# Mobile manipulator for laboratories and light logistics

## Who it is for
A specialist robot maker sells through dealers to research groups and system builders. They need a small robot that drives to a place, picks something up and takes it elsewhere. Today they join an arm and a vehicle themselves, with mixed results.

## Product
A self-driving base that carries a six-axis arm with a gripper. About 100 a year.

## Targets
- **Reach:** with the tool pointing down, the tool face gets at least 500 mm ahead of the base's front edge.
- **Payload:** 5 kg including the tool; continuous at half reach, short moves at full reach.
- **Repeatability:** 0.2 mm at the tool face.
- **Grip:** opens at least 75 mm and presses with at least 25 N.
- **Stability:** parked, it must not tip with the payload at full reach in any direction. Nothing may be set up by hand to steady it.
- **Aisles:** the base turns on the spot inside a 600 mm circle.
- **Driving:** at least 1 m/s, ramps of 1 in 12, stops within 0.5 m on a dry floor when the emergency stop is pressed.
- **Mass:** 75 kg at most.
- **Energy:** 24 V on board, with 500 W available to the arm for short peaks; 3 hours of usual work; charges unattended at a dock.
- **Sensing:** finds obstacles around it and sees the object that it is about to grip.

## Must fit
- Tools to ISO 9409-1-50-4-M6.
- Arm mountings that customers already own: five M5 screws on a 110 mm circle.

## Use and service
- Indoors and dry, parked only on level floors, people nearby.
- A dealer can change the battery without taking the arm off.
- Outer panels come off without tools.

The designer's answer:

## What the load asks of the arm

The hardest case is the arm stretched level with the object in the fingers. I take 3.8 kg of object and 1.2 kg of gripper and camera. Their common centre lies 0.23 m beyond the wrist pitch axis.

The shoulder and elbow axes are 290 mm apart, and the elbow and wrist pitch axes 351 mm. The load therefore sits 0.64 + 0.23 = 0.87 m from the shoulder and gives 5 × 9.81 × 0.87 = 43 N m. The links, at estimated masses, add about 33 N m: **76 N m at the shoulder**. The elbow sees about 42 N m and the wrist pitch about 12 N m.

With the tool pointing down, the flange reaches 290 + 351 + 76 = 717 mm from the base axis.

## Where the arm stands on the base

| Choice | Option | Result |
|---|---|---|
| Arm position | centre of the base | 717 − 280 = 437 mm ahead; misses 500 |
| | **105 mm forward** | 542 mm ahead |
| Base shape | 450 mm square | sweeps 636 mm when turning; misses 600 |
| | **round, 505 mm** | sweeps 590 mm with its castor guard |
| Drive wheels | fixed to the floor plate | hang 7.5 mm clear at the foot of a ramp |
| | sprung only | grip well, but the base rocks under the arm |
| | **sprung, locked when parked** | does both |
| Reducers | planetary, 3 arcmin of play | 0.6 mm at 717 mm from one joint |
| | **strain wave, 100:1** | practically no backlash |

The battery and control box go behind the centre as counterweight.

## Keeping it upright

Two driven wheels stand on the middle line with four castors near the rim. The worst tipping line runs from a front castor, swivelled inward, to a drive wheel. It passes 102 mm from the arm's axis.

The 52 kg chassis, about 0.15 m inside that line, resists together with the arm's base and the box: about 87 N m. Load and links overturn with about 63 N m. The margin is about 1.4 with the load in the fingers and 1.5 with it at the flange. The 12 mm steel floor plate weighs about 16 kg, low down, and is there partly for this; so are the 4 kg of the castor guard.

That is at rest: helped by the gear's friction, the shoulder brake can stop a sinking arm with up to 100 / 0.7 = 143 N m, 67 above the 76, and only 87 − 63 = 24 are left, fewer with larger joints. Such a stop can lift the base. Two things keep it from going over:

- **A speed limit.** With the load beyond half reach, the controller must hold it to 0.25 m/s, which is still to be programmed. Load and links, worth about 7 kg out there, then carry 7 × 0.25² / 2 = 0.2 J. Lifting the base to its balance, with the common centre about 0.25 m up, takes 24² / (2 × 72 × 9.81 × 0.25) = 1.6 J. What the arm gains before the brake bites comes on top.
- **The castor guard.** This steel hoop, 590 mm across, runs 18 mm above the floor and 148 mm outside the worst line. Over that line the base rocks by 7° before the hoop rests on the floor. Then 24 + 72 × 9.81 × 0.148 = 129 N m, some 20 fewer by the tilt, stand against the 67. Straight ahead, the hoop is only 280 − 168 = 112 mm outside the line of the front castors. The base rocks by 9° there, and at least 24 + 72 × 9.81 × 0.112 = 103 N m, some 28 fewer by the tilt, stand against the 67. The hoop is pressed with up to (67 − 24 + 28) / 0.112 = 630 N, which bends a single strap to about 85 of its 235 N/mm²; the blow as it lands is to be tested.

The hoop is there for feet too. A front castor swivelled outward stands up to 35 mm beyond the body, close to the floor, and would roll over a foot. Six straps hold the hoop under the floor plate, where no castor sweeps. In front the castors reach only 264 mm from the middle, so the hoop is flat there, at 280 mm. Round, it would take 15 mm of the reach, and of the gripper's room near the floor. Ramps pass below it: when the base backs up to one, the rear castors touch the floor 295 − 144 = 151 mm inside the hoop, which asks 151 / 12 = 12.6 mm.

The margin at rest needs the wheels to bear rigidly. If they were free, the side line would run from castor to castor, with these swivelled inward only 112 − 26 = 86 mm from the middle instead of 163 mm.

## Wheels that give, then hold

At the foot of a 1-in-12 ramp a wheel must drop 170 × 194 / 364 / 12 = 7.5 mm. Each swing arm allows 10 mm up and 12 mm down. Its spring presses with 178 N at half the wheel's lever, so with the wheel's own weight each tyre carries about 120 N.

A hydraulic damper on each arm locks when its current is cut. This matters in a stop too. At 2.5 m/s², with the object aboard, each tyre must brake with 72 × 2.5 / 2 = 90 N. On a free trailing arm this would unload the tyre by 90 × 74 / 100 = 67 N, and the 53 N left could not hold it. The stop circuit therefore shuts the locks at once.

The hub motors give 6 N m each. The ramp takes about 2.3 N m each with the payload aboard.

## Six joints from three cartridges

Gear, motor, brake, encoder and drive board follow one another along a hollow shaft, in and behind a turned housing that screws into its link. Each size serves two joints.

| Joint | Needed, N m | Gear rated / peak | Brake × 100 | Bearing tilt limit |
|---|---|---|---|---|
| Shoulder | 76 | 52 / 107 | 100 | 91 |
| Elbow | 42 | 31 / 70 | 60 | 64 |
| Wrist pitch | 12 | 10 / 36 | 30 | 41 |

The base joint shares the shoulder's size, because its bearing takes the same 76 N m as tilt. At 70% efficiency the large motor delivers 0.9 × 100 × 0.7 = 63 N m, above the gear's rating. Each brake holds the loaded arm and, before friction, slips below its gear's peak. With friction a stop can reach 143, 86 and 43 N m, above all three peaks, and the 143 also tilt the base joint's bearing, which takes 91. The gears' maker must allow this as a rare load, or gears and bearing must grow.

Stock gears and brakes of these ratings are too large for the links, so both are made to order. This is a supply risk, open until a maker confirms their sizes and ratings.

## Wires through the middle

Power and data run from board to board through a tube with a 12 mm bore in each joint. The largest plug, 10.2 × 5.2 mm, has a diagonal of 11.4 mm and passes finished. The camera's lead hangs outside, slides through a guide on the elbow and draws on a loop beside the control box.

## A gripper that stays parallel

A servo turns an M6 screw, whose nut swings both outer knuckles. Inner knuckles complete parallelograms, so the pads stay parallel from 84 mm to shut. At 140 N on the nut each pad presses, before friction, with 70 × 22.5 / 54.6 = 29 N when shut, and 41 N when open. Only a quarter of the torque gets through the screw, so the fingers cannot drive it back.

## Seeing out

The scanner looks through the 24 mm gap between hood and deck, 271 mm above the floor. Ultrasonic sensors at 172 mm look ahead and behind. The wrist camera looks at the object from 128 mm beside the tool's axis and about 180 mm behind the pads; its nearest range and angle of view must be checked against this.

## Materials and processes at 100 a year

| Pieces | Material | Process | What it asks |
|---|---|---|---|
| Column and five links | aluminium A356 | sand cast, machined, painted | nominal walls of 3.8 to 4.8 mm, thick rings at the joints |
| Housings, foot, tool flange | aluminium 6061-T6 | turned, drilled | round outsides |
| Swing arms, fingers, knuckles | aluminium 6061-T6 | milled | flat outlines |
| Motor shafts | steel 42CrMo4 | turned, seats ground | stock on the bearing seats |
| Floor and upper plates | steel S235 | laser cut, tapped, zinc plated | flat |
| Castor guard | steel S235 | hoop rolled, with a flat front, straps bent and welded on, painted | true within 2 mm |
| Deck | aluminium 6061-T6 | cut, tapped, coated | flat, 8 mm |
| Control box, battery strap | aluminium 5052-H32 | laser cut, bent | inside radius 2 mm |
| Link caps, covers, wheel arches | ABS | injection moulded in simple tools | 2.4 mm walls, draft |
| Outer panels | ABS sheet, 3 mm | cut, bent hot | one curvature |
| Camera stalk | PETG | printed | metal sleeves under the gripper's screws |

Milling cannot reach round the bends inside the links, hence castings. Computer, wheel driver, safety relay, sensors, hub motors, castors and battery are bought.

## Building it and getting back in

1. Build the joint cartridges on the bench.
2. Fit wheels, electronics and battery to the floor plate, and screw the castor guard under it. Hang the scanner and safety relay under the upper plate.
3. Add upper plate, hood and deck.
4. Build the arm from the foot outward, threading the leads before each cover closes.
5. Fit camera, gripper, control box and stop button.
6. Put on the panels, which magnets hold to the plates' edges.

For service the doors pull off first, then the end panels. Two screws behind the rear panel free the battery.

## Check against the brief

| Target | Verdict |
|---|---|
| 500 mm ahead | met, 717 + 105 − 280 = 542 mm from the castor guard; 500 mm with the flange down to about 293 mm above the floor |
| 5 kg at half reach, continuous | missed in some poses: holds with upper arm upright and tool down (shoulder about 30 of 52 N m, elbow about 24 of 31). Forearm level needs about 34 of 31 N m at the elbow; tool level about 12 of 10 at the wrist. The elbow needs the large cartridge and the wrist pitch the medium one, in larger links; the heavier arm's load on the shoulder and the base joint's bearing must be worked out again |
| 5 kg at full reach, short | under every gear's peak, but above what the motors are rated to deliver: 76 of 63 N m at the shoulder, 42 of 0.5 × 100 × 0.7 = 35 at the elbow. Their short-time torque must be shown to cover this, or they must grow; heating to be tested |
| 0.2 mm | to be tested |
| Grip 75 mm, 25 N | opening met, 84 mm; force 29 N at the weakest point before friction, to be tested |
| No tipping | about 1.4 estimated at rest; a brake stop can still rock the base, by 9° at most, onto its guard; to be tested |
| 600 mm turning circle | met for the base, 590 mm across the castor guard; a folded pose that keeps the arm inside the circle too is to be worked out; the castors sweep 576 mm inside it, which leaves 295 − 288 = 7 mm, 4 for its wall and 3 for the gap |
| 1 m/s | met by the drive's rating, 1.26 m/s |
| Ramp 1 in 12 | travel and torque suffice; to be tested |
| Stop in 0.5 m | 0.32 m worked out; needs friction of 90 / 120 = 0.75, and 79 × 2.5 / 2 / 120 = 0.82 if the changes use up the free 7 kg; to be tested |
| 75 kg | about 68 kg estimated; larger joints and second scanner must share the other 7; to be weighed |
| 24 V, 500 W | met, 21 A for 5 s = 504 W |
| 3 hours | 960 Wh / about 250 W = 3.8 h; to be tested |
| Unattended charging | two rear contacts; the dock's must reach in over the castor guard; docking to be tested |
| Sensing | missed in part: the four deck posts and the cables up to the deck cast shadows in the scan. A second scanner at the rear must see into them; its place, its lead and another way for the stop button's lead have to be worked out. The rest is to be tested |
| People nearby | not shown: only the stop button trips the safety relay, and the scanner reports to the computer. A risk assessment must settle whether a safety-rated scanner and limits on the arm's speed and force are needed |
| Tool and foot patterns | met: four M6 on 50 mm, spigot 63 mm, recess 31.5 mm, pin 6 mm; five M5 on 110 mm |
| Battery and panel access | met: the battery slides out to the rear, 91 − 80 = 11 mm clear of the charge diode beside it, and only magnets hold the panels; the end panels hang on their leads until these are unplugged |
| 100 a year | processes suit it; not costed |

Weak spots, all open; the buyer has still to be asked about the limits on use:
- By friction alone, at a coefficient of 0.5, the pads start to slip at 3 kg. The gripper is to be marked for half of that, 1.5 kg; heavier objects, up to the 3.8 kg above, need a shape to hold, with fingertips to match that aren't in the model yet, or a stronger gripper.
- The base drives only with the tool within 300 mm of the arm's axis.
- Swung forward, the upper arm goes no lower than level, or the shoulder would swing a folded arm's gripper into the castor guard. This costs reach near the floor: 500 mm ahead, the wrist can sink √(351² − 309²) = 167 mm below the shoulder, and the flange to 557 − 167 − 97 = 293 mm; with a lower upper arm it would get to about 232 mm.
- The shoulder alone can still bring the gripper into the floor. Shoulder and elbow together can bring the tool into the base and its guard too, also with the upper arm swung back, where it goes 17° below level. The controller must be programmed to bar these poses.
- The camera lead limits the base, forearm and tool rolls to half a turn each way.
- The inner harness's life over full turns is unproven; it must be cycled in a joint before release, and the turns limited if cores break.

## Larger joints and rear scanner: not yet solved

The model that follows has neither of them yet. Both hold up its release: the larger joints because 5 kg is owed at half reach, the scanner because people stand nearby. For the same people, the brake stop must be tested and the risk assessment made before release.

design.py (build123d, millimetres) builds the pieces and their assembly, and ends with product, the parts list, where each made piece names the folder of its shop programs. Part 1 of 4:

FILE: design.py
"""Mobile manipulator: a six-axis arm with gripper and wrist camera on a round differential-drive chassis."""

import math
from functools import cache
from types import SimpleNamespace as Sizes

from build123d import *


# ---------------------------------------------------------------- frames and standard sizes
CUT = Mode.SUBTRACT
HOME = Location()
FLIP = Rot(180, 0, 0)
TO_Y = Rot(-90, 0, 0)  # turns z toward +y
TO_X = Rot(0, 90, 0)  # turns z toward +x
SIDE = Rot(90, 0, 0)  # a sketch's x and y become x and z
EVEN = 1 / 3  # fullness of an even blend between two sections

PITCH = {2.5: 0.45, 3: 0.5, 4: 0.7, 5: 0.8, 6: 1, 8: 0.75, 16: 1}
CLEAR = {2.5: 2.7, 3: 3.4, 4: 4.5, 5: 5.5, 6: 6.6}
SINK = {3: 6.8, 4: 9.1, 5: 11.3, 6: 13.5}  # ISO 10642 countersinks
CAP_HEAD = {2.5: 4.5, 3: 5.5, 4: 7, 5: 8.5, 6: 10}  # ISO 4762
PILOT = 2.3  # for 2.9 tapping screws
CLINCH_HOLE = 5.4  # for M4 self-clinching nuts
LEAD_IN = 0.5
DRAFT, BOSS = 1, 5.6  # of mouldings
PLAY = 0.04  # of a spigot in its bore

# ---------------------------------------------------------------- arm: axes
POSE = (1, -43.5, -54.5, 0, 1, 0)  # from upper arm upright, forearm and tool down
LIMITS = ((-360, 360), (-118, 79), (-225, 11), (-360, 360), (-97, 180), (-360, 360))  # at 79 the upper arm is level; lower, the gripper meets the castor guard
SHOULDER_Z = 267
UPPER_ARM, UPPER_OFFSET = 284.5, 53.5
FOREARM, FOREARM_OFFSET = 342.5, 77.5
WRIST_OFFSET, FLANGE_REACH = 76, 97
ARM_X = -105

# ---------------------------------------------------------------- arm: joint cartridges, z = 0 under the gear's flange
# each brake holds the stretched, loaded arm, and slips under its gear's peak torque
ARM_BRAKE = Sizes(name="Arm brake", d=56, length=14, circle=50, torque=1.0, watts=7, grams=135)
ELBOW_BRAKE = Sizes(name="Elbow brake", d=56, length=12, circle=50, torque=0.6, watts=6, grams=115)
WRIST_BRAKE = Sizes(name="Wrist brake", d=48, length=10, circle=43, torque=0.3, watts=5, grams=65)
# gears and brakes are a robot maker's slim specials: stock hollow units of these ratings are up to 9 wider and 14 longer
# the gears have the high-torque toothing of sizes 20, 17 and 14; tilt is the moment that their crossed rollers bear; torque is the motor's, of which 70% arrives
LARGE = Sizes(name="Large", d=90, circle=80, barrel=74, band=26.5, body=71, depth=18, out=62, race=54, out_circle=46, out_thread=4, web=22, hub=34, tube="Long",
              motor=70, stack=12, gap=51, rotor=40, coil=5, gear=20, rated=52, peak=107, tilt=91, torque=0.9, brake=ARM_BRAKE, grams=(605, 190, 45, 195, 78))
MEDIUM = Sizes(name="Medium", d=82, circle=72, barrel=65, band=21.5, body=61, depth=17, out=54, race=48, out_circle=40, out_thread=4, web=22, hub=32, tube="Medium",
               motor=60, stack=10, gap=43, rotor=33, coil=4.5, gear=17, rated=31, peak=70, tilt=64, torque=0.5, brake=ELBOW_BRAKE, grams=(475, 145, 40, 125, 52))
SMALL = Sizes(name="Small", d=74, circle=63, barrel=56, band=16.5, body=51, depth=14, out=45, race=40, out_circle=34, out_thread=3, web=21, hub=32, tube="Short",
              motor=50, stack=8, gap=38, rotor=32, coil=4, gear=14, rated=10, peak=36, tilt=41, torque=0.25, brake=WRIST_BRAKE, grams=(350, 100, 30, 75, 24))
RATIO = 100
GEAR_FLANGE, GEAR_TOP, RIM_TOP, LINK_FACE, OUTPUT_FACE = 6, 13, 13.5, 14, 16
WRIST_BAND = 4.5  # the wrist pitch shows only a narrow band
REAR_WALL, PILLAR_CIRCLE, HUB_CIRCLE = 5, 43, 27
BEARING_BORE, BEARING_D, BEARING_WIDTH = 20, 27, 4  # 6704
BEARING_FLOAT = 0.5  # the gear alone locates the shaft: the rear bearing sits against the shaft's shoulder, clear of the housing's lip, and is bonded where it comes to rest
SHAFT_BORE, SHAFT_SPIGOT, SHAFT_SHOULDER, SHAFT_FLAT, GEAR_INPUT = 15.5, 18, 21.8, 9.3, 21
BEARING_SEAT, SHAFT_TAIL = BEARING_BORE + 0.01, BEARING_BORE - 0.02  # m5; the bearing slides over the tail
TUBE_D, TUBE_BORE, TUBE_HEAD = 14.6, 12, 24  # the harness's largest plug, an XT30 of 10.2 x 5.2, passes
ENCODER_D, ENCODER_WIDTH = 32, 2.8
BOARD_D, BOARD_HOLE, BOARD = 52, 15.4, 1.6
LEAD_ANGLE, LEAD_SLOT, LEAD_SLOT_LENGTH = 180, 6, 16  # the motor's MR30 plug of 12 x 5.3 passes; its lead lies still there, in a glass-fibre sleeve
POWER_CORE, MOTOR_CORE, TOOL_CORE, DATA_CORE = 2.2, 2, 1.3, 1  # the cores of a lead lie side by side
# middles of the sockets on the drive board, which lies face down; the power plugs lie flat on it
BUS_IN, BUS_OUT, MOTOR_PLUG, DATA_IN, DATA_OUT = (15.2, -1), (-15.2, -1), (5, 16), (4.2, -12.4), (-4.2, -12.4)
BRAKE_PLUG, TOOL_PLUG, READER = (-7, -19.2), (7, -19), (0, -13.5)
LEAD_NOTCH, POWER_PLUG_REACH, POWER_PLUG_HIGH, SIGNAL_PLUG_HIGH = 23.5, 15, 5.3, 8  # plugged in; the reach runs from the socket's middle to the wires
MARK_ANGLE, MARK_Z, MARK_D, MARK_DEPTH = 15, -6, 4, 4  # blind hole in the band, for the pin of the gauge that zeroes the joint
SOCKET_DEPTH, SOCKET_THREAD = 14, 8.5
SPOT, HARNESS_HOLE, DOWEL = 1.5, 20, 3
for size in (LARGE, MEDIUM, SMALL):
    size.flange = size.d - 4
    size.input = -size.depth - 4  # end of the gear's input shaft
    size.rotor_end = size.input - size.stack - 5.5
    size.stack_end = size.rotor_end + 2
    size.wall = size.rotor_end - 4.5
    size.shoulder = size.wall + BEARING_FLOAT
    size.back = size.wall - REAR_WALL
    size.pillar = size.brake.length + 6
    size.board = size.back - size.pillar
    size.lead = size.motor / 2 - 5  # the motor's lead leaves straight under the windings, outside the rotor

# ---------------------------------------------------------------- arm: links; rows are (x, y, z, width, depth, turn, lean, fullness)
WALL, COVER_WALL = 3.8, 2.4
FOOT_D, FOOT, FOOT_CIRCLE, COLUMN_CIRCLE = 126, 8, 110, 73
COLUMN_D, COLUMN_TOP, COLUMN_BORE = 88, 113, 58
INLET_X, INLET_Z, INLET_WIDTH, INLET_TOP = -60, 34, 38, 74
UPPER_CROSS, ELBOW_CROSS = 112, -93  # where the side pods cross back to the middle
ELBOW_LEAN = 26
SHOULDER_ROWS = ((0, 0, -113.5, 90, 90, 0, 0, EVEN), (0, 0, -49, 90, 90, 0, 0, EVEN), (0, 46, 0, 90, 90, 90, 0, 0.92))
UPPER_ROWS = ((0, 91, UPPER_CROSS, 86, 86, -90, 0, EVEN), (0, 50, UPPER_CROSS, 84, 84, -90, 0, EVEN), (6, 2, 164, 76, 76, 0, 8, 0.95),
              (31, -15, 244, 83, 76, 0, ELBOW_LEAN, EVEN), (UPPER_OFFSET, 24, UPPER_ARM, 82, 82, 90, ELBOW_LEAN, 0.86))
ELBOW_ROWS = ((FOREARM_OFFSET, 64, ELBOW_CROSS, 81, 81, -90, 0, EVEN), (FOREARM_OFFSET, 45, ELBOW_CROSS, 81, 81, -90, 0, EVEN), (FOREARM_OFFSET, 0, -136, 82, 82, -180, 0, 0.92))
FOREARM_ROWS = ((0, 0, 167, 76, 76, 180, 0, EVEN), (0, 0, 142, 76, 76, 180, 0, EVEN), (0, -44, 119, 73, 33, 234, 0, EVEN),
                (0, -69, 62, 71, 58, 180, 0, 0.55), (0, -18.5, 0, 74, 74, 90, 0, 1))
UPPER_POD = Sizes(d=90, length=UPPER_CROSS, angle=-90, crown=16, well=57, roof=35.5)
ELBOW_POD = Sizes(d=84, length=math.hypot(FOREARM_OFFSET, ELBOW_CROSS), angle=math.degrees(math.atan2(-ELBOW_CROSS, FOREARM_OFFSET)), crown=18, well=51, roof=37)
POD_BACK, POD_FLOOR, POD_RIM = 15, 19.5, 25.5  # along the joint's axis
POD_LAND, POD_STEP, POD_SCREWS, POD_BOSS_HOLE = 6.5, 2, 30, 7.5
CAP_LUG, CAP_FLOOR = 9, 2.5
COLLAR_D, COLLAR_LENGTH, SPIGOT_D, SPIGOT_LENGTH, SPIGOT_BORE, SPIGOT_SCREWS = 84, 30, 66, 22, 52, 8
SPIGOT_FLANGE, SPIGOT_SCREW_Z = 4, 30
WRIST_SKIRT, WRIST_FACE, WRIST_TOP, HUB_CAP_D, END_CAP_D = -7.5, 38, 39, 42, 52
LID_SEAT, LID_CORD, LID_GLAND, LID_GROOVE = 0.5, 1.5, 1.2, (-2.9, -0.9)  # the O-ring is squeezed by a fifth
WRIST_ROWS = ((0, 74, WRIST_FACE, 14), (30, 71, WRIST_FACE - 0.1, 18), (WRIST_OFFSET, 58, 36.4, 27))  # x, width, face, edge radius
TOOL_HUB, TOOL_PLATE, TOOL_ROOM, TOOL_LEDGE, TOOL_CIRCLE, TOOL_KEY = 17, 9, 48, 11.5, 54, 135
TOOL_BOARD_HOLE, TOOL_SOCKET_CIRCLE = 12, 31
TOOL_CORD, TOOL_GLAND = 2, 1.6  # the O-ring on the tool board's rim is squeezed by a fifth, and takes up the board's tolerance
TOOL_RING_BORE, TOOL_PILOT_END = TOOL_ROOM - 2 * TOOL_CORD, TOOL_PLATE + TOOL_HUB - TOOL_LEDGE - BOARD - TOOL_GLAND
TOOL_SOCKETS = {"supply": 90, "data": 180, "tool supply": 0, "tool signals": 270}  # bearings on the tool board; side entry, from the middle
ISO_SPIGOT, ISO_RECESS, ISO_CIRCLE, ISO_STEP = 63, 31.5, 50, 4  # ISO 9409-1-50-4-M6

# each cartridge in the link that carries it (J..) and, at zero, in the link that it turns (HUB..)
J1 = Pos(0, 0, COLUMN_TOP + LARGE.band) * Rot(0, 0, 45)
J2 = Pos(0, SHOULDER_ROWS[-1][1] + LARGE.band, 0) * TO_Y
J3 = Pos(UPPER_OFFSET, UPPER_ROWS[-1][1] + MEDIUM.band, UPPER_ARM) * TO_Y
J4 = Pos(FOREARM_OFFSET, 0, ELBOW_ROWS[-1][2] - MEDIUM.band) * FLIP * Rot(0, 0, -120)
J5 = Pos(0, FOREARM_ROWS[-1][1] + WRIST_BAND, 0) * TO_Y * Rot(0, 0, 180)
J6 = Pos(WRIST_OFFSET, 0, LINK_FACE + TOOL_HUB + TOOL_PLATE - FLANGE_REACH) * FLIP * Rot(0, 0, -120)
STEPS = (Pos(0, 0, SHOULDER_Z), HOME, Pos(UPPER_OFFSET, 0, UPPER_ARM), Pos(FOREARM_OFFSET, 0, -FOREARM), HOME, Pos(WRIST_OFFSET, 0, -FLANGE_REACH))
HUB1, HUB2, HUB3, HUB4, HUB5, HUB6 = (step.inverse() * joint for step, joint in zip(STEPS, (J1, J2, J3, J4, J5, J6)))
SHOULDER_CAP = Sizes(rows=SHOULDER_ROWS, seat=Rot(45, 0, 0) * Pos(0, 0, 7), span=68)
UPPER_CAP = Sizes(rows=UPPER_ROWS, seat=STEPS[2] * Rot(0, ELBOW_LEAN, 0) * Rot(60, 0, 0) * Pos(0, -30, 24), span=50)
FOREARM_CAP = Sizes(rows=FOREARM_ROWS, seat=Pos(0, -86, 23) * Rot(124, 0, 0), span=46)

# ---------------------------------------------------------------- gripper: z along the tool, fingers open along y
OUTER_PIVOT, INNER_PIVOT, KNUCKLE_TIP, KNUCKLE_KNEE = (35, 59), (20, 74), (35.5, 42), (38, 12)
FINGER_PIN = (INNER_PIVOT[0] - OUTER_PIVOT[0], INNER_PIVOT[1] - OUTER_PIVOT[1])
KNUCKLE, KNUCKLE_ROOM, CHEEK, PIN = 10, 10.4, 4, 4
PIN_SLOT, PIN_SLOT_DEPTH = 1.5, 0.7
PIN_BUSH_D, PIN_BUSH = 5.5, 4  # ISO 3547, two at each pivot
FINGER = KNUCKLE_ROOM + 2 * CHEEK
LEVER, LEVER_OPEN, NOSE = 26, 17, 6
GRIP_SWING, GRIP_POSE = 46.9, 42
TIP_BACK, TIP_THICK, TIP_FROM, TIP_TO, TIP_WIDTH, PAD = -23.5, 4, 27, 57, 20, 1
TIP_SCREWS = (35, 45)
COUPLING, LUG_Y, LUG_WIDTH, LUG_TOP, LUG_SCREWS = 8, 23, 12, 26, (15, 21.5)
COUPLING_SPIGOT, COUPLING_SINK = 9, 4  # through the camera stalk into the flange
GRIP_MOTOR_D, GRIP_MOTOR, GRIP_MOTOR_CIRCLE, LEAD_SCREW_TOP = 28, 27, 19, 75
SHELL_ROWS = ((9, 52, 74), (30, 50, 90), (55, 45, 99), (80, 38, 94), (99, 32, 84))  # z, thickness, width
SHELL_SCREWS = ((28, 30, 17.7), (35, 45, 17.7), (30, 86, 13.7))  # y, z, seat of the head
SHELL_WINDOWS = ((120, 60, 80, KNUCKLE / 2 + 1), (64, 12, COUPLING, FINGER / 2 + 0.5), (49, 12, COUPLING, 23))  # knuckles, side plates, flange screws
SHELL_GAP, SHELL_LEAD = 0.1, 31

# ---------------------------------------------------------------- wrist camera, in the tool flange's frame
STALK_PLATE, STALK_D, STALK_WIDTH, STALK_TOP, STALK_BACK = 6, 76, 36, 88, 26
CAMERA_SCREWS, CAMERA_Z = 20, 40
SLEEVE_D = 12  # the gripper is screwed down on four metal sleeves, not on the plastic
GUIDE_PAD, GUIDE_BASE, GUIDE_EYE, GUIDE_RING, GUIDE_SLIT = 16, 2, 8, 3, 3
GUIDE_NEAR, GUIDE_ALONG = (116, -10, -68), (-3, -2, 2)  # in the elbow's frame: the camera's lead crosses its heel here, in this direction

# ---------------------------------------------------------------- chassis; bearings are degrees from +x, the rear
BODY_D, PANEL, PANEL_LOW, PANEL_TOP, PANEL_CORNER, SEAM = 505, 3, 87, 248, 12, 4
PANEL_INSIDE = BODY_D / 2 - PANEL
REAR_SEAM, FRONT_SEAM = 45, 105
NOTCH_DEPTH, NOTCH = 28, (105, 123, 201, 220)
FRONT_SONARS, REAR_SONARS, SONAR_Z, SONAR_SPAN, SONAR_D = (-44, 0, 44), (-13, 13), 172, 24, 16
RIB, RIB_INSIDE, RIB_SCREW, RIB_ASIDE = 10, 224, 229, 2.2  # a panel's outer ribs stand so many degrees inside the trim's screws, 1.5 clear of their heads
FRONT_RIBS, REAR_RIBS, DOOR_RIBS = ([side * a for a in half for side in (-1, 1)] for half in ((20, 60 - RIB_ASIDE), (30 - RIB_ASIDE,), (15 - RIB_ASIDE,)))
MAGNET_D, MAGNET = 8, 1.5
CONTACT_Z, CONTACT_SPAN, CONTACT_D = 150, 40, 16
DECK_D, DECK, DECK_Z, DECK_FLAT, DECK_CIRCLE = 468, 8, 290, 224, 450
PLATE_D, FLOOR_Z, FLOOR, UPPER_Z, UPPER = 496, 98, 12, 224, 6  # with the swing arms locked, the chassis holds 1.5 times the tipping moment of 5 kg at full reach
FLOOR_TOP, UPPER_TOP = FLOOR_Z + FLOOR, UPPER_Z + UPPER
POST_SPAN, POST_D, POST = (210, 290), 16, UPPER_Z - FLOOR_TOP
HOOD_D, HOOD_TOP, HOOD_WALL, HOOD_EDGE = 475, 258, 3, 8
TRIM_LOW, RIM_HIGH, RING_SCREW, RING_SCREWS = 76, 252, 242, (15, 45, 75)
WHEEL_D, WHEEL_WIDTH, TRACK = 160, 48, 326
AXLE_D, AXLE_FLAT, CLAMP_SPAN, CLAMP_LENGTH, CLAMP = 14, 5, 28, 44, 10
SWING_Y, SWING_WIDTH, SWING_LOW, SWING_TOP, SWING_NOSE, SWING_TAIL, TAIL_TOP = 114, 22, 64, 84.5, -120, 64, 80
PIVOT_X, PIVOT_Z, PIVOT_D, BUSH_D, SWING_RANGE = -100, 74, 8, 12, (-5.8, 7.1)  # the wheel rises 10 and drops 12; a ramp of 1 in 12 asks 7.5
CLEVIS_X, CLEVIS_LENGTH, CLEVIS_WIDTH, CLEVIS_ROOF, CLEVIS_SPAN = PIVOT_X - 5, 34, 38, 86.9, 18
SPRING_X, SPRING_D, SPRING_WIRE, SPRING_COILS, SPRING_LOW, SPRING_FITTED, SPRING_FREE, CUP_D = -50, 18, 2.5, 14, 80.5, 55, 79, 24  # 120 N on each tyre, 100 N at full drop
BUFFER_X, BUFFER_D, BUFFER = 41, 16, 3
LOCK_X, LOCK_Z, LOCK_D, LOCK_PILOT, LOCK_ROD, LOCK_SPAN, LOCK_FLANGE = 56, 71, 22, 20, 8, 34, 5
LOCK_PIN, STRAP_PIN = Sizes(thread=5, length=7, d=7, shoulder=6, head=11, high=2.7), Sizes(thread=4, length=6, d=5.5, shoulder=2.5, head=8.5, high=2.4)  # DIN 923
LOCK_Y = SWING_Y - (SWING_WIDTH + LOCK_PIN.shoulder) / 2
ARCH_D, ARCH_Z, ARCH_WIDTH, ARCH_SPAN, CLAMP_WINDOW = WHEEL_D + 18, WHEEL_D / 2 + 10, WHEEL_WIDTH + 12, 192, 54
REAR_CASTOR, FRONT_CASTOR = (170, 122), (-194, 100)
CASTOR_D, CASTOR_WIDTH, CASTOR_TRAIL, CASTOR_STEM, CASTOR_THREAD, CASTOR_POSE = 75, 64, 26, 10, 25, (-66, -66, 60, 60)
GUARD_D, GUARD_FRONT, GUARD_WALL, GUARD_LOW, GUARD_TOP = 590, 280, 4, 18, 60  # the castors sweep 576, and reach 264 forward; a ramp of 1 in 12 asks 12.6 under the guard
GUARD_STRAPS, GUARD_STRAP, GUARD_WIDTH, GUARD_LEG, GUARD_SCREWS = (0, 90, 122, 180, 238, 270), 8, 36, 229, ((204, 10), (204, -10))  # at bearings where no castor sweeps
BATTERY, BATTERY_X, SHEET, STRAP_FOOT, STRAP_WIDTH, STRAP_SPAN, KEYHOLE = (190, 160, 94), 106, 2, 30, 40, 220, 7
LIDAR_X, LIDAR_D, LIDAR_MOTOR, LIDAR_FEET = -185, 60, 48, ((-16, 32), (-16, -32), (38, 25), (38, -25))
LIDAR_SCREWS, LIDAR_BOSSES, LIDAR_STEP, LIDAR_TOP = ((-8, 23.5), (-8, -23.5)), ((45, 14.5), (45, -14.5)), 16, 21
LIDAR_PLATE = 4
BUTTON_X, BUTTON_Y = 206, 58
BASE_BOARD, BASE_BOARD_AT, BASE_BOARD_HOLES, BASE_PILLAR = (80, 56), (-140, 96), (72, 48), 6
CABLE_WAY, CABLE_WAY_D, STOP_WAY, STOP_WAY_D = (45, -25), 30, (182, -14), 12
WHEEL_WAYS, WHEEL_WAY_D = ((-38, 82), (-38, -82)), 20
# bought units: size of the case, with two screws 6 beyond its ends along y; then centre and turn of each copy
CASES = {"Computer": (110, 124, 46), "Wheel driver": (60, 110, 32), "Converter": (40, 64, 24), "Contactor": (36, 40, 48), "Fuse box": (30, 50, 22), "Charge diode": (30, 40, 18),
         "Safety relay": (98, 112, 23), "Arm controller": (110, 100, 36), "Arm supply": (80, 90, 40)}
UNITS = (("Computer", (-155, 0), 90), ("Wheel driver", (-50, 0), 0), ("Converter", (-146, 136), 0), ("Contactor", (-142, -148), 0), ("Contactor", (-145, -84), 90),
         ("Fuse box", (56, -213), 90), ("Charge diode", (120, 106), 90))
HUNG_UNITS = (("Safety relay", (-66, 62), 0),)  # under the upper plate, seen from below
SOCKET_PITCH = 14

# ---------------------------------------------------------------- on the deck
BOX_LENGTH, BOX_HEIGHT, BOX_DEPTH, BOX_X, BOX_Y = 262, 160, 76, 82, -4
BOX_PILLARS, ANGLE_HIGH, ANGLE_OUT, ANGLE_WIDTH, ANGLE_SPAN, ANGLE_HOLE = (230, 124), 22, 20, 72, 50, 14
BOX_SOCKETS, BOX_TERMINALS, BOX_NETWORK = ((-52, 24), (72, 54)), ((-56, 57), (14, 30)), (66, 26)  # along, across the top
BOX_UNITS, CELL, CELL_AT = (("Arm controller", (-58, -22), 90), ("Arm supply", (64, -37), 90)), (56, 18, 16), (76, 60)  # their sockets face up, with 45 free
STOP_AT, STOP_BACK, STOP_WIDTH, STOP_HIGH, STOP_WALL = (204, 28), -42, 56, 44, 6
BONDING_AT = (172, -58)
STOP_PANEL = 3.5  # the thickest that the button takes
STOP_SEAT = STOP_HIGH - STOP_WALL + STOP_PANEL


# ---------------------------------------------------------------- features
def polar(radius, angle):
    return radius * math.cos(math.radians(angle)), radius * math.sin(math.radians(angle))


def ring(circle, count, start=0.0):
    """Points evenly spaced on a bolt circle."""
    return [polar(circle / 2, start + 360 * k / count) for k in range(count)]


def corners(dx, dy, x=0.0, y=0.0):
    """The four points of a dx by dy pattern about x, y."""
    return [(x + i * dx / 2, y + k * dy / 2) for i, k in ((1, 1), (-1, 1), (-1, -1), (1, -1))]


def disc(d, z0, z1, points=((0, 0),), at=HOME, mode=Mode.ADD):
    """A cylinder from z0 to z1 at each point of the frame at."""
    with Locations(*[at * Pos(x, y, (z0 + z1) / 2) for x, y in points]):
        Cylinder(d / 2, abs(z1 - z0), mode=mode)


def bore(d, z0, z1, points=((0, 0),), at=HOME):
    disc(d, z0, z1, points, at, CUT)


def block(dx, dy, z0, z1, points=((0, 0),), radius=0.0, at=HOME, mode=Mode.ADD):
    """A dx by dy pad from z0 to z1 at each point, with rounded corners."""
    with BuildSketch(Plane(at * Pos(0, 0, min(z0, z1)))) as plan:
        with Locations(*points):
            RectangleRounded(dx, dy, radius) if radius else Rectangle(dx, dy)
    extrude(plan.sketch, abs(z1 - z0), mode=mode)


def outline(points):
    """A sketch through corners (x, y), or (x, y, fillet radius)."""
    with BuildSketch() as plan:
        with BuildLine():
            Polyline(*[p[:2] for p in points], close=True)
        make_face()
        for x, y, radius in (p for p in points if len(p) > 2):
            fillet(plan.vertices().sort_by_distance((x, y, 0))[0], radius)
    return plan.sketch


def pad(sketch, z0, z1, at=HOME, mode=Mode.ADD):
    extrude(at * Pos(0, 0, z0) * sketch, z1 - z0, dir=Plane(at).z_dir, mode=mode)


def drafted(sketch, z0, z1, taper=DRAFT, at=HOME, mode=Mode.ADD):
    """Like pad; it narrows from z0 on, or widens with a negative taper."""
    extrude(at * Pos(0, 0, z0) * sketch, z1 - z0, taper=taper, mode=mode)


def cone(d, z0, z1, points, taper=DRAFT, at=HOME, mode=Mode.ADD):
    """A moulded boss or core pin at each point, of diameter d at z0."""
    for point in points:
        turned([(0, z0), (d, z0), (d - 2 * abs(z1 - z0) * math.tan(math.radians(taper)), z1), (0, z1)], at * Pos(point), mode)


def turned(profile, at=HOME, mode=Mode.ADD, arc=360):
    """Revolves corners (diameter, z), or (diameter, z, fillet radius), about the z axis of at."""
    section = outline([(p[0] / 2, *p[1:]) for p in profile])
    revolve(at * Rot(90, 0, 0) * section, Axis.Z.located(at), arc, mode=mode)


def tapped(thread, z, depth, points, at=HOME):
    """Blind threads down from z, drilled three pitches deeper."""
    bore(thread, z - depth, z, points, at)
    bore(thread - PITCH[thread], z - depth - 3 * PITCH[thread], z, points, at)


def hexagon(flats, z0, z1, mode=Mode.ADD):
    pad(outline(ring(flats / math.cos(math.pi / 6), 6)), z0, z1, mode=mode)


def folded(path, thickness, width, at=HOME):
    """A strip along y, bent through the corners (x, z) of its middle line; the inside radius is one thickness."""
    with BuildSketch() as section:
        with BuildLine():
            FilletPolyline(*path, radius=1.5 * thickness)
        trace(line_width=thickness)
    pad(section.sketch, -width / 2, width / 2, at * SIDE)


def outward(bearing, z=0.0):
    """A frame on the z axis whose z points out along the bearing, with y up."""
    return Pos(0, 0, z) * Rot(0, 0, bearing + 90) * SIDE


def countersink(thread, z, depth, points, at=HOME):
    """Clearance holes down from z for ISO 10642 screws."""
    with Locations(*[at * Pos(x, y, z) for x, y in points]):
        CounterSinkHole(CLEAR[thread] / 2, SINK[thread] / 2, depth, 90)


def limb(rows, wall=0.0, past=(0, 0)):
    """A smooth solid lofted through oval sections (x, y, z, width, depth, turn, lean, fullness), square to each of them.
    turn swings a section's heading from +z toward +y, lean toward +x; fullness shapes the stretch that ends there:
    1/3 is an even blend, 1 a tight elbow. With wall it is the room inside; past lengthens its two ends."""
    square = [(1, 0), (1, 1), (0, 1), (-1, 1), (-1, 0), (-1, -1), (0, -1), (1, -1), (1, 0)]
    sections = []
    for x, y, z, width, depth, turn, lean, fullness in rows:
        plane = Plane(Pos(x, y, z) * Rot(0, lean, 0) * Rot(-turn, 0, 0))
        sections.append(([plane.from_local_coords((u * (width / 2 - wall), v * (depth / 2 - wall))) for u, v in square], plane.z_dir, fullness))
    if past[0]:
        sections.insert(0, ([p - sections[0][1] * past[0] for p in sections[0][0]], sections[0][1], EVEN))
    if past[1]:
        sections.append(([p + sections[-1][1] * past[1] for p in sections[-1][0]], sections[-1][1], EVEN))
    weights, faces = (1, math.sqrt(0.5), 1), []
    for (first, out, _), (last, into, full) in zip(sections, sections[1:]):
        rails = [[a, a + out * (full * (b - a).dot(out)), b - into * (full * (b - a).dot(into)), b] for a, b in zip(first, last)]
        faces += [Face.make_bezier_surface(rails[k:k + 3], [[w] * 4 for w in weights]) for k in (0, 2, 4, 6)]
    for points, _, _ in (sections[0], sections[-1]):
        faces.append(Face(Wire([Edge.make_bezier(*points[k:k + 3], weights=list(weights)) for k in (0, 2, 4, 6)])))
    return Solid(Shell(faces)).fix()


def crown(d, height, length=0.0, at=HOME, mode=Mode.ADD):
    """A full, rounded dome on z = 0; with length it is drawn out along +x between two such ends."""
    with BuildSketch(Plane.YZ) as half:
        with BuildLine():
            Bezier((d / 2, 0), (d / 2 - 0.02 * height, 0.85 * height), (0.33 * d, height), (0.08 * d, height))
            Polyline((0.08 * d, height), (0, height), (0, 0), (d / 2, 0))
        make_face()
    with BuildPart() as dome:
        revolve(half.sketch, Axis.Z, 180 if length else 360)
        if length:
            extrude(dome.faces().filter_by(Plane.YZ), length / 2, dir=(1, 0, 0))
            mirror(about=Plane.YZ.offset(length / 2))
    add(at * dome.part, mode=mode)


def slot(d, length):
    """A sketch with round ends of diameter d at x = 0 and x = length."""
    with BuildSketch() as plan:
        with Locations((length / 2, 0)):
            SlotCenterToCenter(length, d)
    return plan.sketch


# ---------------------------------------------------------------- joint cartridges
PILLARS, HUB_SCREWS = ring(PILLAR_CIRCLE, 3, 90), ring(HUB_CIRCLE, 3, 60)
BOARD_SCREWS = [(x, -y) for x, y in PILLARS]


def link_screws(size):
    """Eight of the gear's twelve holes take screws into the link."""
    return [p for k, p in enumerate(ring(size.circle, 12)) if k % 3]


def brake_screws(brake):
    return ring(brake.circle, 3, 30)


def gear_screws(size):
    return ring(size.circle, 4)


def output_screws(size):
    return ring(size.out_circle, 8, 22.5)


def dowel_point(size):
    return [(size.out_circle / 2, 0)]


def lead_slot(size):
    length = LEAD_SLOT_LENGTH - LEAD_SLOT
    return Rot(0, 0, LEAD_ANGLE) * Pos(size.lead, -length / 2) * Rot(0, 0, 90) * slot(LEAD_SLOT, length)


def housing_profiles(size, band, top):
    """Outside from the back to the rim, and inside from the rim to the back."""
    c, barrel, seal = LEAD_IN, size.barrel - PLAY, size.body + 2.8
    outside = [(barrel - 2 * c, size.back), (barrel, size.back + c), (barrel, -band), (size.d - c, -band), (size.d, c / 2 - band), (size.d, top - c / 2), (size.d - c, top)]
    inside = [(size.flange + 0.4 + c, top), (size.flange + 0.4, top - c / 2), (size.flange + 0.4, 0), (seal, 0), (seal, -0.8), (size.body + 0.6, -0.8), (size.body, -1.1),
              (size.body, -size.depth - 1), (size.motor + 0.05, -size.depth - 2), (size.motor + 0.05, size.stack_end), (size.motor - 2, size.stack_end), (size.motor - 2, size.wall),
              (BEARING_D + 0.6, size.wall), (BEARING_D + 0.03, size.wall - 0.3), (BEARING_D + 0.03, size.wall - BEARING_WIDTH), (BEARING_D - 2, size.wall - BEARING_WIDTH), (BEARING_D - 2, size.back)]
    return outside, inside


def housing(size, band, top):
    """The cup that holds gear, stator and rear bearing. Its bare outside is the joint's metal band."""
    outside, inside = housing_profiles(size, band, top)
    with BuildPart() as part:
        turned(outside + inside)
        bore(CLEAR[3], -band, 0, link_screws(size))
        bore(2.5, size.back, size.wall, brake_screws(size.brake) + PILLARS)
        pad(lead_slot(size), size.back, size.wall, mode=CUT)
        if band == WRIST_BAND:
            bore(3, -band, 0, gear_screws(size))
        else:
            tapped(3, 0, 6, gear_screws(size))
            bore(MARK_D, size.d / 2 - MARK_DEPTH, size.d / 2, at=outward(MARK_ANGLE, MARK_Z))
    return part.part


def make_large_housing():
    return housing(LARGE, LARGE.band, RIM_TOP)


def make_medium_housing():
    return housing(MEDIUM, MEDIUM.band, RIM_TOP)


def make_small_housing():
    return housing(SMALL, SMALL.band, RIM_TOP)


def make_wrist_housing():
    return housing(SMALL, WRIST_BAND, GEAR_FLANGE)


def shaft_profile(size, stock=0.0):
    """From the encoder's end to the spigot that centres the shaft in the gear; stock is left for grinding."""
    end, seat, spigot = size.board + 2.5, size.rotor - 0.03, SHAFT_SPIGOT - 0.02
    tail, tight = SHAFT_TAIL + stock, BEARING_SEAT + stock
    return [(tail - 0.6, end), (tail, end + 0.3), (tail, size.back), (tight, size.back + 0.5), (tight, size.shoulder), (SHAFT_SHOULDER, size.shoulder), (SHAFT_SHOULDER, size.rotor_end),
            (seat - 0.6, size.rotor_end), (seat, size.rotor_end + 0.3), (seat, size.input - 1.5), (size.rotor + 3, size.input - 1.5), (size.rotor + 3, size.input),
            (spigot, size.input), (spigot, size.input + 2.7), (spigot - 0.6, size.input + 3)]


def motor_shaft(size):
    profile = shaft_profile(size)
    with BuildPart() as part:
        turned(profile + [(SHAFT_BORE, profile[-1][1]), (SHAFT_BORE, profile[0][1])])
        bore(CLEAR[2.5], size.rotor_end, size.input, HUB_SCREWS)
        block(4, 14, profile[0][1], size.back - 1, [(SHAFT_FLAT + 2, 0)], mode=CUT)  # the flat drives the brake disc
    return part.part


def make_large_shaft():
    return motor_shaft(LARGE)


def make_medium_shaft():
    return motor_shaft(MEDIUM)


def make_small_shaft():
    return motor_shaft(SMALL)


def tube_profile(size):
    head, end, lip = TUBE_HEAD + 0.09, size.board - 1, size.web + SPOT
    return [(TUBE_D - 0.6, end), (TUBE_D, end + 0.3), (TUBE_D, OUTPUT_FACE - 5), (head - 0.6, OUTPUT_FACE - 5), (head, OUTPUT_FACE - 4.5), (head, OUTPUT_FACE - 0.2),
            (HARNESS_HOLE - 1, OUTPUT_FACE - 0.2), (HARNESS_HOLE - 1, lip), (HARNESS_HOLE - 2, lip + 0.5)]


def cable_tube(size):
    """Pressed into the gear's output and shut in by the link, it keeps the harness off the spinning shaft and the edge of the link."""
    profile = tube_profile(size)
    top = profile[-1][1]
    with BuildPart() as part:
        turned(profile + [(TUBE_BORE + 3, top), (TUBE_BORE, top - 1.5), (TUBE_BORE, profile[0][1])])
    return part.part


def make_long_cable_tube():
    return cable_tube(LARGE)


def make_medium_cable_tube():
    return cable_tube(MEDIUM)


def make_short_cable_tube():
    return cable_tube(SMALL)


def make_drive_board():
    with BuildPart() as part:
        disc(BOARD_D, 0, BOARD)
        bore(BOARD_HOLE, 0, BOARD)
        bore(CLEAR[2.5], 0, BOARD, BOARD_SCREWS)
        pad(slot(LEAD_SLOT - 1, 5), 0, BOARD, Rot(0, 0, LEAD_ANGLE) * Pos(LEAD_NOTCH, 0), CUT)
    return part.part


def make_gear_case(size):
    with BuildPart() as part:
        disc(size.body - 0.02, -size.depth, GEAR_TOP)
        chamfer(part.edges().filter_by(GeomType.CIRCLE), LEAD_IN)
        disc(size.flange, 0, GEAR_FLANGE)
        bore(CLEAR[3], 0, GEAR_FLANGE, ring(size.circle, 12))
        bore(size.race + 0.2, 2, GEAR_TOP)  # the output turns here on its crossed rollers
        bore(GEAR_INPUT + 0.2, -size.depth, 2)
    return part.part


def make_gear_output(size):
    with BuildPart() as part:
        disc(size.out - 0.02, GEAR_TOP + 0.3, OUTPUT_FACE)
        chamfer(part.edges().filter_by(GeomType.CIRCLE).sort_by(Axis.Z)[-1], LEAD_IN)
        disc(size.race, 2.1, OUTPUT_FACE)
        bore(size.out_thread, OUTPUT_FACE - 8, OUTPUT_FACE, output_screws(size))
        bore(DOWEL, OUTPUT_FACE - 4, OUTPUT_FACE, dowel_point(size))
        bore(TUBE_HEAD, OUTPUT_FACE - 5, OUTPUT_FACE)
        bore(GEAR_INPUT + 0.2, 2, OUTPUT_FACE)
    return part.part


def make_gear_input(size):
    with BuildPart() as part:
        turned([(SHAFT_SPIGOT, size.input), (size.hub, size.input), (size.hub, -size.depth - 0.1), (GEAR_INPUT, -size.depth - 0.1), (GEAR_INPUT, 10), (SHAFT_SPIGOT, 10)])
        bore(2.5, size.input, -size.depth, HUB_SCREWS)
    return part.part


def make_stator(size):
    with BuildPart() as part:
        disc(size.motor, 0, size.stack)
        bore(size.gap, 0, size.stack)
        with Locations((0, 0, size.stack / 2)), PolarLocations(size.gap / 2, 18):
            Box(2.4, 1.2, size.stack, mode=CUT)
    return part.part


def make_windings(size):
    outer, inner = size.motor - 4, size.gap + 2.6
    with BuildPart() as part:
        for z, way in ((0, -1), (size.stack, 1)):
            turned([(inner, z), (outer, z), (outer, z + way * (size.coil - 1)), (outer - 2, z + way * size.coil), (inner + 2, z + way * size.coil), (inner, z + way * (size.coil - 1))])
    return part.part


def make_ring(outer, inner, width):
    """A plain ring on z = 0: rotor, bearing ring, bush, magnet ring, or a coil spring as fitted."""
    with BuildPart() as part:
        disc(outer, 0, width)
        bore(inner, 0, width)
    return part.part


def make_brake(brake):
    with BuildPart() as part:
        disc(brake.d, -brake.length, 0)
        bore(BEARING_BORE + 2, -brake.length, 0)
        bore(34.4, -5.1, -1.9)  # room of the disc, between plate and armature
        bore(7, -brake.length, 0, PILLARS)
        pad(slot(7, 10), -brake.length, 0, Rot(0, 0, LEAD_ANGLE) * Pos(PILLAR_CIRCLE / 2 - 0.5, 0), CUT)
        bore(7, -brake.length, -3, brake_screws(brake))
        bore(CLEAR[2.5], -3, 0, brake_screws(brake))
    return part.part


def make_brake_disc():
    with BuildPart() as part:
        disc(34, -5, -2)
        bore(BEARING_BORE + 0.05, -5, -2)
        block(2, 10, -5, -2, [(SHAFT_FLAT + 1.03, 0)])
    return part.part


def make_encoder_reader():
    with BuildPart() as part:
        block(6.4, 5, 0, 2, radius=0.5)
    return part.part


def make_o_ring(bore_d, cord):
    with BuildPart() as part:
        Torus((bore_d + cord) / 2, cord / 2)
    return part.part


# ---------------------------------------------------------------- links
def socket_ring(size, joint, band):
    """Taken from a link's room: the ring that a cartridge is screwed to."""
    bore(size.d - 2, -band - SOCKET_DEPTH, 2 - band, at=joint)


def socket(size, joint, band):
    c = LEAD_IN
    turned([(0, 1 - band), (size.barrel + 2 * c + 2, 1 - band), (size.barrel, -band - c), (size.barrel, size.back - 1), (0, size.back - 1)], joint, CUT)
    tapped(3, -band, SOCKET_THREAD, link_screws(size), joint)


def hub(size, at, spot_d=0.0):
    """Where a link meets the gear's output: pilot recess, screw holes, dowel hole and the way for the harness."""
    c = LEAD_IN
    turned([(0, LINK_FACE - 1), (size.out + 2 * c + 2, LINK_FACE - 1), (size.out, LINK_FACE + c), (size.out, OUTPUT_FACE), (0, OUTPUT_FACE)], at, CUT)
    for d, points in ((CLEAR[size.out_thread], output_screws(size)), (DOWEL + 0.1, dowel_point(size)), (HARNESS_HOLE, [(0, 0)])):
        bore(d, OUTPUT_FACE, size.web + SPOT + 1, points, at)
    if spot_d:
        bore(spot_d, size.web, size.web + SPOT + 1, output_screws(size), at)


def cap_screws(cap):
    return ring(cap.span, 2)


def cap_lugs(cap, z0, z1, at, taper=0):
    """Taken from a room: a lug from each screw out to the wall."""
    for side in (0, 180):
        drafted(slot(CAP_LUG, 20), z0, z1, taper, at * Rot(0, 0, side) * Pos(cap.span / 2, 0, 0), CUT)


def cap_body(cap, wall=0.0):
    """The link's last bend, seen from the seat of its cap."""
    return cap.seat.inverse() * limb(cap.rows[-2:], wall, (wall, wall))


def cap_opening(cap):
    block(120, 150, 0, 70, at=cap.seat, mode=CUT)
    tapped(3, 0, 6.5, cap_screws(cap), cap.seat)


def link_cap(cap):
    """The outer corner of a link, which comes off to reach the drive board's plugs."""
    with BuildPart() as room:
        add(cap_body(cap, COVER_WALL))
        cap_lugs(cap, -1, 40, HOME, -DRAFT)
    with BuildPart() as part:
        add(cap_body(cap))
        block(120, 150, 0, 70, mode=Mode.INTERSECT)
        add(room.part, mode=CUT)
        bore(CLEAR[3], 0, CAP_FLOOR, cap_screws(cap))
        cone(6, CAP_FLOOR, 40, cap_screws(cap), -DRAFT, mode=CUT)
    return part.part


def pod_frame(pod, at):
    return at * Rot(0, 0, pod.angle)


def pod_screws(pod):
    return [(pod.length / 2, side * POD_SCREWS / 2) for side in (1, -1)]


def pod_roof(pod, wall=0.0):
    """Under its cover the pod is a closed box, which carries the sideways bending from hub to limb."""
    plan = slot(pod.d - 2 * (POD_LAND + wall), pod.length)
    with BuildPart() as part:
        pad(plan, POD_FLOOR, POD_RIM + POD_STEP)
        drafted(plan, POD_RIM + POD_STEP, pod.roof - wall, 3)
        fillet(part.faces().sort_by(Axis.Z)[-1].edges(), 7 - wall)
    return part.part


def pod_skin(rows, pod, size, at):
    """A limb that starts from a flat side pod."""
    with BuildPart() as part:
        add(limb(rows))
        pad(slot(pod.d, pod.length), POD_BACK, POD_RIM, pod_frame(pod, at))
        add(pod_frame(pod, at) * pod_roof(pod))
        disc(size.d - 2, LINK_FACE, POD_BACK, at=at)
    return part.part


def pod_room(rows, pod, size, at):
    """The limb's inside, the tunnel under the roof, and the well over the hub's screws."""
    frame = pod_frame(pod, at)
    add(limb(rows, WALL, (0, 1)))
    bore(pod.d, POD_BACK, pod.roof, [(pod.length, 0)], frame)
    disc(pod.d - 22, POD_BACK - 1, POD_RIM, [(pod.length, 0)], frame)
    add(frame * pod_roof(pod, WALL))
    disc(pod.well, POD_RIM, pod.roof + 1, at=at)
    bore(size.out + 14, POD_FLOOR - 1, size.web + SPOT, at=at)


def pod_holes(pod, at):
    bore(CLEAR[3], POD_BACK, POD_FLOOR, pod_screws(pod), pod_frame(pod, at))
    bore(POD_BOSS_HOLE, POD_FLOOR, pod.roof, pod_screws(pod), pod_frame(pod, at))


def pod_dome(pod, wall=0.0):
    with BuildPart() as part:
        crown(pod.d - 2 * wall, pod.crown - wall, pod.length)
    return part.part


def pod_cover(pod):
    """Four ribs centre it on the pod's roof; two bosses stand down through the roof, and the screws come from the pod's back."""
    reach, edge = POD_FLOOR - POD_RIM, pod.d / 2 - POD_LAND + 1
    with BuildPart() as fittings:
        cone(BOSS + 0.4, reach, pod.crown, pod_screws(pod), -DRAFT)
        for x, angle in ((0, 135), (0, -135), (pod.length, 45), (pod.length, -45)):
            drafted(slot(1.4, 6), 0, pod.crown, -DRAFT, Pos(x, 0) * Rot(0, 0, angle) * Pos(edge + 0.7, 0))
        add(pod_dome(pod, COVER_WALL / 2) + Pos(-pod.d, -pod.d, -10) * Solid.make_box(pod.length + 2 * pod.d, 2 * pod.d, 10), mode=Mode.INTERSECT)
    with BuildPart() as part:
        add(pod_dome(pod))
        add(pod_dome(pod, COVER_WALL), mode=CUT)
        add(fittings.part)
        cone(PILOT + 0.1, reach, 0.64 * pod.crown, pod_screws(pod), 0.6, mode=CUT)
    return part.part


def make_foot():
    with BuildPart() as part:
        turned([(COLUMN_BORE - 8, 0), (FOOT_D - 1, 0), (FOOT_D, 0.5), (FOOT_D, FOOT - 1.5), (FOOT_D - 3, FOOT), (COLUMN_BORE - PLAY, FOOT),
                (COLUMN_BORE - PLAY, FOOT + 1.5), (COLUMN_BORE - 1, FOOT + 2), (COLUMN_BORE - 8, FOOT + 2)])
        countersink(5, FOOT, FOOT, ring(FOOT_CIRCLE, 5))
        countersink(5, 0, FOOT, ring(COLUMN_CIRCLE, 6, 30), FLIP)
    return part.part


INLET = outward(180, INLET_Z)


def inlet_box(wall):
    """The connector's housing at the back of the column, drafted from the parting."""
    low = FOOT + (SOCKET_DEPTH if wall else 0)
    side = outline([(-20, low), (INLET_X + 1.6 * wall, low), (INLET_X + 1.6 * wall, INLET_TOP - wall, 12 - wall), (-20, INLET_TOP - wall)])
    extrude(SIDE * side, INLET_WIDTH / 2 - wall, both=True, taper=2)


@cache
def column_skin():
    with BuildPart() as part:
        disc(COLUMN_D, FOOT, COLUMN_TOP)
        inlet_box(0)
    return part.part


@cache
def column_room():
    with BuildPart() as part:
        turned([(0, FOOT + SOCKET_DEPTH), (COLUMN_D - 2 * WALL - 1, FOOT + SOCKET_DEPTH), (COLUMN_D - 2 * WALL - 1, COLUMN_TOP - SOCKET_DEPTH), (0, COLUMN_TOP - SOCKET_DEPTH)])
        inlet_box(WALL)
    return part.part


def make_column():
    with BuildPart() as part:
        add(column_skin())
        add(column_room(), mode=CUT)
        socket(LARGE, J1, LARGE.band)
        bore(COLUMN_BORE, FOOT, FOOT + SOCKET_DEPTH + 1)
        tapped(5, -FOOT, 9, ring(COLUMN_CIRCLE, 6, 30), FLIP)
        bore(16, 40, -INLET_X, at=INLET)
        bore(24, -INLET_X - 1, 5 - INLET_X, at=INLET)
    return part.part


@cache
def shoulder_room():
    with BuildPart() as part:
        add(limb(SHOULDER_ROWS, WALL, (0, 1)))
        bore(LARGE.d, 0, LARGE.web + SPOT, at=HUB1)
        socket_ring(LARGE, J2, LARGE.band)
        cap_lugs(SHOULDER_CAP, -10, 3, SHOULDER_CAP.seat)
    return part.part


def make_shoulder():
    with BuildPart() as part:
        add(limb(SHOULDER_ROWS))
        add(shoulder_room(), mode=CUT)
        cap_opening(SHOULDER_CAP)
        socket(LARGE, J2, LARGE.band)
        hub(LARGE, HUB1, 12)
    return part.part


def make_shoulder_cap():
    return link_cap(SHOULDER_CAP)


@cache
def upper_arm_room():
    with BuildPart() as part:
        pod_room(UPPER_ROWS, UPPER_POD, LARGE, HUB2)
        socket_ring(MEDIUM, J3, MEDIUM.band)
        cap_lugs(UPPER_CAP, -10, 3, UPPER_CAP.seat)
    return part.part


def make_upper_arm():
    with BuildPart() as part:
        add(pod_skin(UPPER_ROWS, UPPER_POD, LARGE, HUB2))
        add(upper_arm_room(), mode=CUT)
        cap_opening(UPPER_CAP)
        socket(MEDIUM, J3, MEDIUM.band)
        hub(LARGE, HUB2, 9)
        pod_holes(UPPER_POD, HUB2)
    return part.part


def make_upper_arm_cap():
    return link_cap(UPPER_CAP)


def make_upper_arm_cover():
    return pod_cover(UPPER_POD)


@cache
def elbow_room():
    with BuildPart() as part:
        pod_room(ELBOW_ROWS, ELBOW_POD, MEDIUM, HUB3)
        socket_ring(MEDIUM, J4, MEDIUM.band)
    return part.part


def make_elbow():
    with BuildPart() as part:
        add(pod_skin(ELBOW_ROWS, ELBOW_POD, MEDIUM, HUB3))
        add(elbow_room(), mode=CUT)
        socket(MEDIUM, J4, MEDIUM.band)
        hub(MEDIUM, HUB3, 9)
        pod_holes(ELBOW_POD, HUB3)
    return part.part


def make_elbow_cover():
    return pod_cover(ELBOW_POD)


def spigot_frames(at=HOME):
    """One frame for each of the radial screws under the forearm's collar."""
    return [at * outward(360 * k / SPIGOT_SCREWS + 30, SPIGOT_SCREW_Z) for k in range(SPIGOT_SCREWS)]


def make_forearm_flange():
    root, tube, spigot = LINK_FACE + SPIGOT_FLANGE, FOREARM_ROWS[0][3], SPIGOT_D - PLAY
    with BuildPart() as part:
        turned([(0, LINK_FACE), (tube, LINK_FACE), (tube, root), (spigot, root), (spigot, root + SPIGOT_LENGTH - 1), (spigot - 1, root + SPIGOT_LENGTH),
                (SPIGOT_BORE, root + SPIGOT_LENGTH), (SPIGOT_BORE, MEDIUM.web), (0, MEDIUM.web)])
        hub(MEDIUM, HOME)
        for at in spigot_frames():
            bore(4, SPIGOT_BORE / 2 - 1, SPIGOT_D / 2, at=at)
    return part.part


SPIGOT_END = LINK_FACE + SPIGOT_FLANGE + SPIGOT_LENGTH
SPIGOT_HEAD = FOREARM_ROWS[0][3] / 2 - 0.4  # the countersunk heads lie just under the tube's face


@cache
def forearm_room():
    with BuildPart() as part:
        add(limb(FOREARM_ROWS, WALL + 1, (0, 1)))
        bore(MEDIUM.d, 0, SPIGOT_END, at=HUB4)
        socket_ring(SMALL, J5, WRIST_BAND)
        cap_lugs(FOREARM_CAP, -10, 3, FOREARM_CAP.seat)
    return part.part


def make_forearm():
    with BuildPart() as part:
        add(limb(FOREARM_ROWS))
        add(forearm_room(), mode=CUT)
        cap_opening(FOREARM_CAP)
        socket(SMALL, J5, WRIST_BAND)
        root = LINK_FACE + SPIGOT_FLANGE
        turned([(0, root), (SPIGOT_D + 2 * LEAD_IN, root), (SPIGOT_D, root + LEAD_IN), (SPIGOT_D, SPIGOT_END + 1), (0, SPIGOT_END + 1)], HUB4, CUT)
        for at in spigot_frames(HUB4):
            turned([(0, 30), (CLEAR[4], 30), (CLEAR[4], SPIGOT_HEAD - (SINK[4] - CLEAR[4]) / 2), (SINK[4] + 2, SPIGOT_HEAD + 1), (0, SPIGOT_HEAD + 1)], at, CUT)
    return part.part


def make_forearm_cap():
    return link_cap(FOREARM_CAP)


def make_forearm_collar():
    """A silicone band, stretched over the ring of screws."""
    tube = FOREARM_ROWS[0][3] - 1.6
    with BuildPart() as part:
        turned([(tube, 0), (COLLAR_D, 0, 1), (COLLAR_D - 1, COLLAR_LENGTH, 3), (tube, COLLAR_LENGTH)])
    return part.part


@cache
def wrist_body(wall):
    """The pitch hub, drawn out to the roll barrel, which it meets as a tee."""
    d, mouth, sections = SMALL.d - 2 * wall, J6.position.Z + SMALL.band, []
    for x, width, face, radius in WRIST_ROWS:
        z = width / 2 - wall
        half = [(WRIST_SKIRT + wall, z - 0.2), (0, z), (face - wall, z - 1.2, radius - wall)]
        sections.append(Plane.YZ.offset(x) * outline(half + [(p[0], -p[1], *p[2:]) for p in half[::-1]]))
        if not x:
            end = Plane.YZ * outline([(half[0][0], 0), *half, (face - wall, 0)])
    with BuildPart() as part:
        loft(sections)
        revolve(end, -Axis.Y, 180)
        turned([(0, mouth), (d, mouth), (d, WRIST_TOP - wall - 0.4, 9 - wall), (END_CAP_D - 2, WRIST_TOP - wall), (0, WRIST_TOP - wall)], Pos(WRIST_OFFSET, 0))
    return part.part


@cache
def wrist_room():
    with BuildPart() as part:
        add(wrist_body(WALL))
        bore(SMALL.d + 3, 0, SMALL.web + SPOT, at=HUB5)
        socket_ring(SMALL, J6, SMALL.band)
    return part.part

WRIST_LIDS = {"Wrist hub": (HUB_CAP_D, TO_Y * Pos(0, 0, WRIST_FACE - LID_SEAT), 9.5), "Wrist end": (END_CAP_D, Pos(WRIST_OFFSET, 0, WRIST_TOP - LID_SEAT), 5.5)}


def make_wrist():
    with BuildPart() as part:
        add(wrist_body(0))
        add(wrist_room(), mode=CUT)
        socket(SMALL, J6, SMALL.band)
        bore(SMALL.flange, 0, LINK_FACE, at=HUB5)  # the skirt hides the gear's screws
        hub(SMALL, HUB5, 6.5)
        for d, at, depth in WRIST_LIDS.values():
            turned([(0, -depth), (d, -depth), (d, -LEAD_IN), (d + 2 * LEAD_IN, 0), (d + 4, 0), (d + 4, 2), (0, 2)], at, CUT)
    return part.part


def plug_profile(d):
    """A lid for a bore of d, from its lead-in over the flange that it stops on to its raised middle; a blade gets under the flange's edge."""
    plug = d - 0.2
    return [(plug - 0.8, -4), (plug, -3.6), (plug, 0), (d + 2, 0), (d + 3.4, 0.7), (d + 3.4, 1.1), (d + 2.6, 1.5), (d - 10, 1.5), (d - 10.6, 1.8), (d - 22, 1.8), (d - 22.6, 2.1)]


def plug_cap(d):
    """An O-ring in its groove holds it."""
    profile, (low, high) = plug_profile(d), LID_GROOVE
    with BuildPart() as part:
        turned([(0, profile[0][1]), *profile, (0, profile[-1][1])])
        turned([(d - 2 * LID_GLAND, low), (d, low), (d, high), (d - 2 * LID_GLAND, high)], mode=CUT)
    return part.part


def make_wrist_hub_cap():
    return plug_cap(HUB_CAP_D)


def make_wrist_end_cap():
    return plug_cap(END_CAP_D)


TOOL_PORT = outward(210, LINK_FACE + 11.5)


def make_tool_hub():
    top = LINK_FACE + TOOL_HUB
    with BuildPart() as part:
        turned([(0, LINK_FACE), (SMALL.d - 0.6, LINK_FACE), (SMALL.d, LINK_FACE + 0.3), (SMALL.d, top), (TOOL_ROOM + 1, top), (TOOL_ROOM, top - LEAD_IN),
                (TOOL_ROOM, LINK_FACE + TOOL_LEDGE), (42, LINK_FACE + TOOL_LEDGE), (42, SMALL.web), (0, SMALL.web)])
        hub(SMALL, HOME)
        tapped(3, top, 7.5, ring(TOOL_CIRCLE, 8, 7.5))
        bore(8, 18, SMALL.d / 2, at=TOOL_PORT)
    return part.part


def make_tool_board():
    with BuildPart() as part:
        disc(TOOL_ROOM - 0.4, 0, BOARD)
        bore(DOWEL + 0.2, 0, BOARD, [polar(SMALL.out_circle / 2, TOOL_KEY)])  # the gear's dowel clocks it
        bore(TOOL_BOARD_HOLE, 0, BOARD)
    return part.part


def make_tool_flange():
    """ISO 9409-1-50-4-M6, face on z = 0. It seats on the hub; through an O-ring, its pilot holds the tool board down on the hub's ledge."""
    pilot, end, spigot = TOOL_ROOM - PLAY, TOOL_PILOT_END, ISO_SPIGOT - 0.02
    with BuildPart() as part:
        turned([(ISO_RECESS + 1, 0), (spigot - 1, 0), (spigot, LEAD_IN), (spigot, ISO_STEP), (SMALL.d - 1, ISO_STEP), (SMALL.d, ISO_STEP + LEAD_IN), (SMALL.d, TOOL_PLATE),
                (pilot, TOOL_PLATE), (pilot, end - 0.3), (pilot - 0.6, end), (pilot - 6, end), (pilot - 6, 7), (0, 7), (0, 5), (ISO_RECESS, 5), (ISO_RECESS, LEAD_IN)])
        bore(6, 0, end, ring(ISO_CIRCLE, 4, 45))
        bore(6, 0, end, [(ISO_CIRCLE / 2, 0)])
        bore(CLEAR[3], 0, TOOL_PLATE, ring(TOOL_CIRCLE, 8, 22.5))
        bore(6, 0, 3.5, ring(TOOL_CIRCLE, 8, 22.5))
    return part.part


# ---------------------------------------------------------------- gripper; flat pieces are drawn with x outward and y forward
ACROSS = Location(Plane.YZ)  # from those pieces to the gripper's frame
NOSE_AT = polar(LEVER, 180 - LEVER_OPEN)
NUT_WIDTH, NUT_LENGTH, NUT_THROAT = 28, 12, 5.6
NUT_PLAY = 0.3  # to each side plate: the lead screw locates the nut, and the plates only keep it from turning
NUT_THICK = KNUCKLE_ROOM - 2 * NUT_PLAY
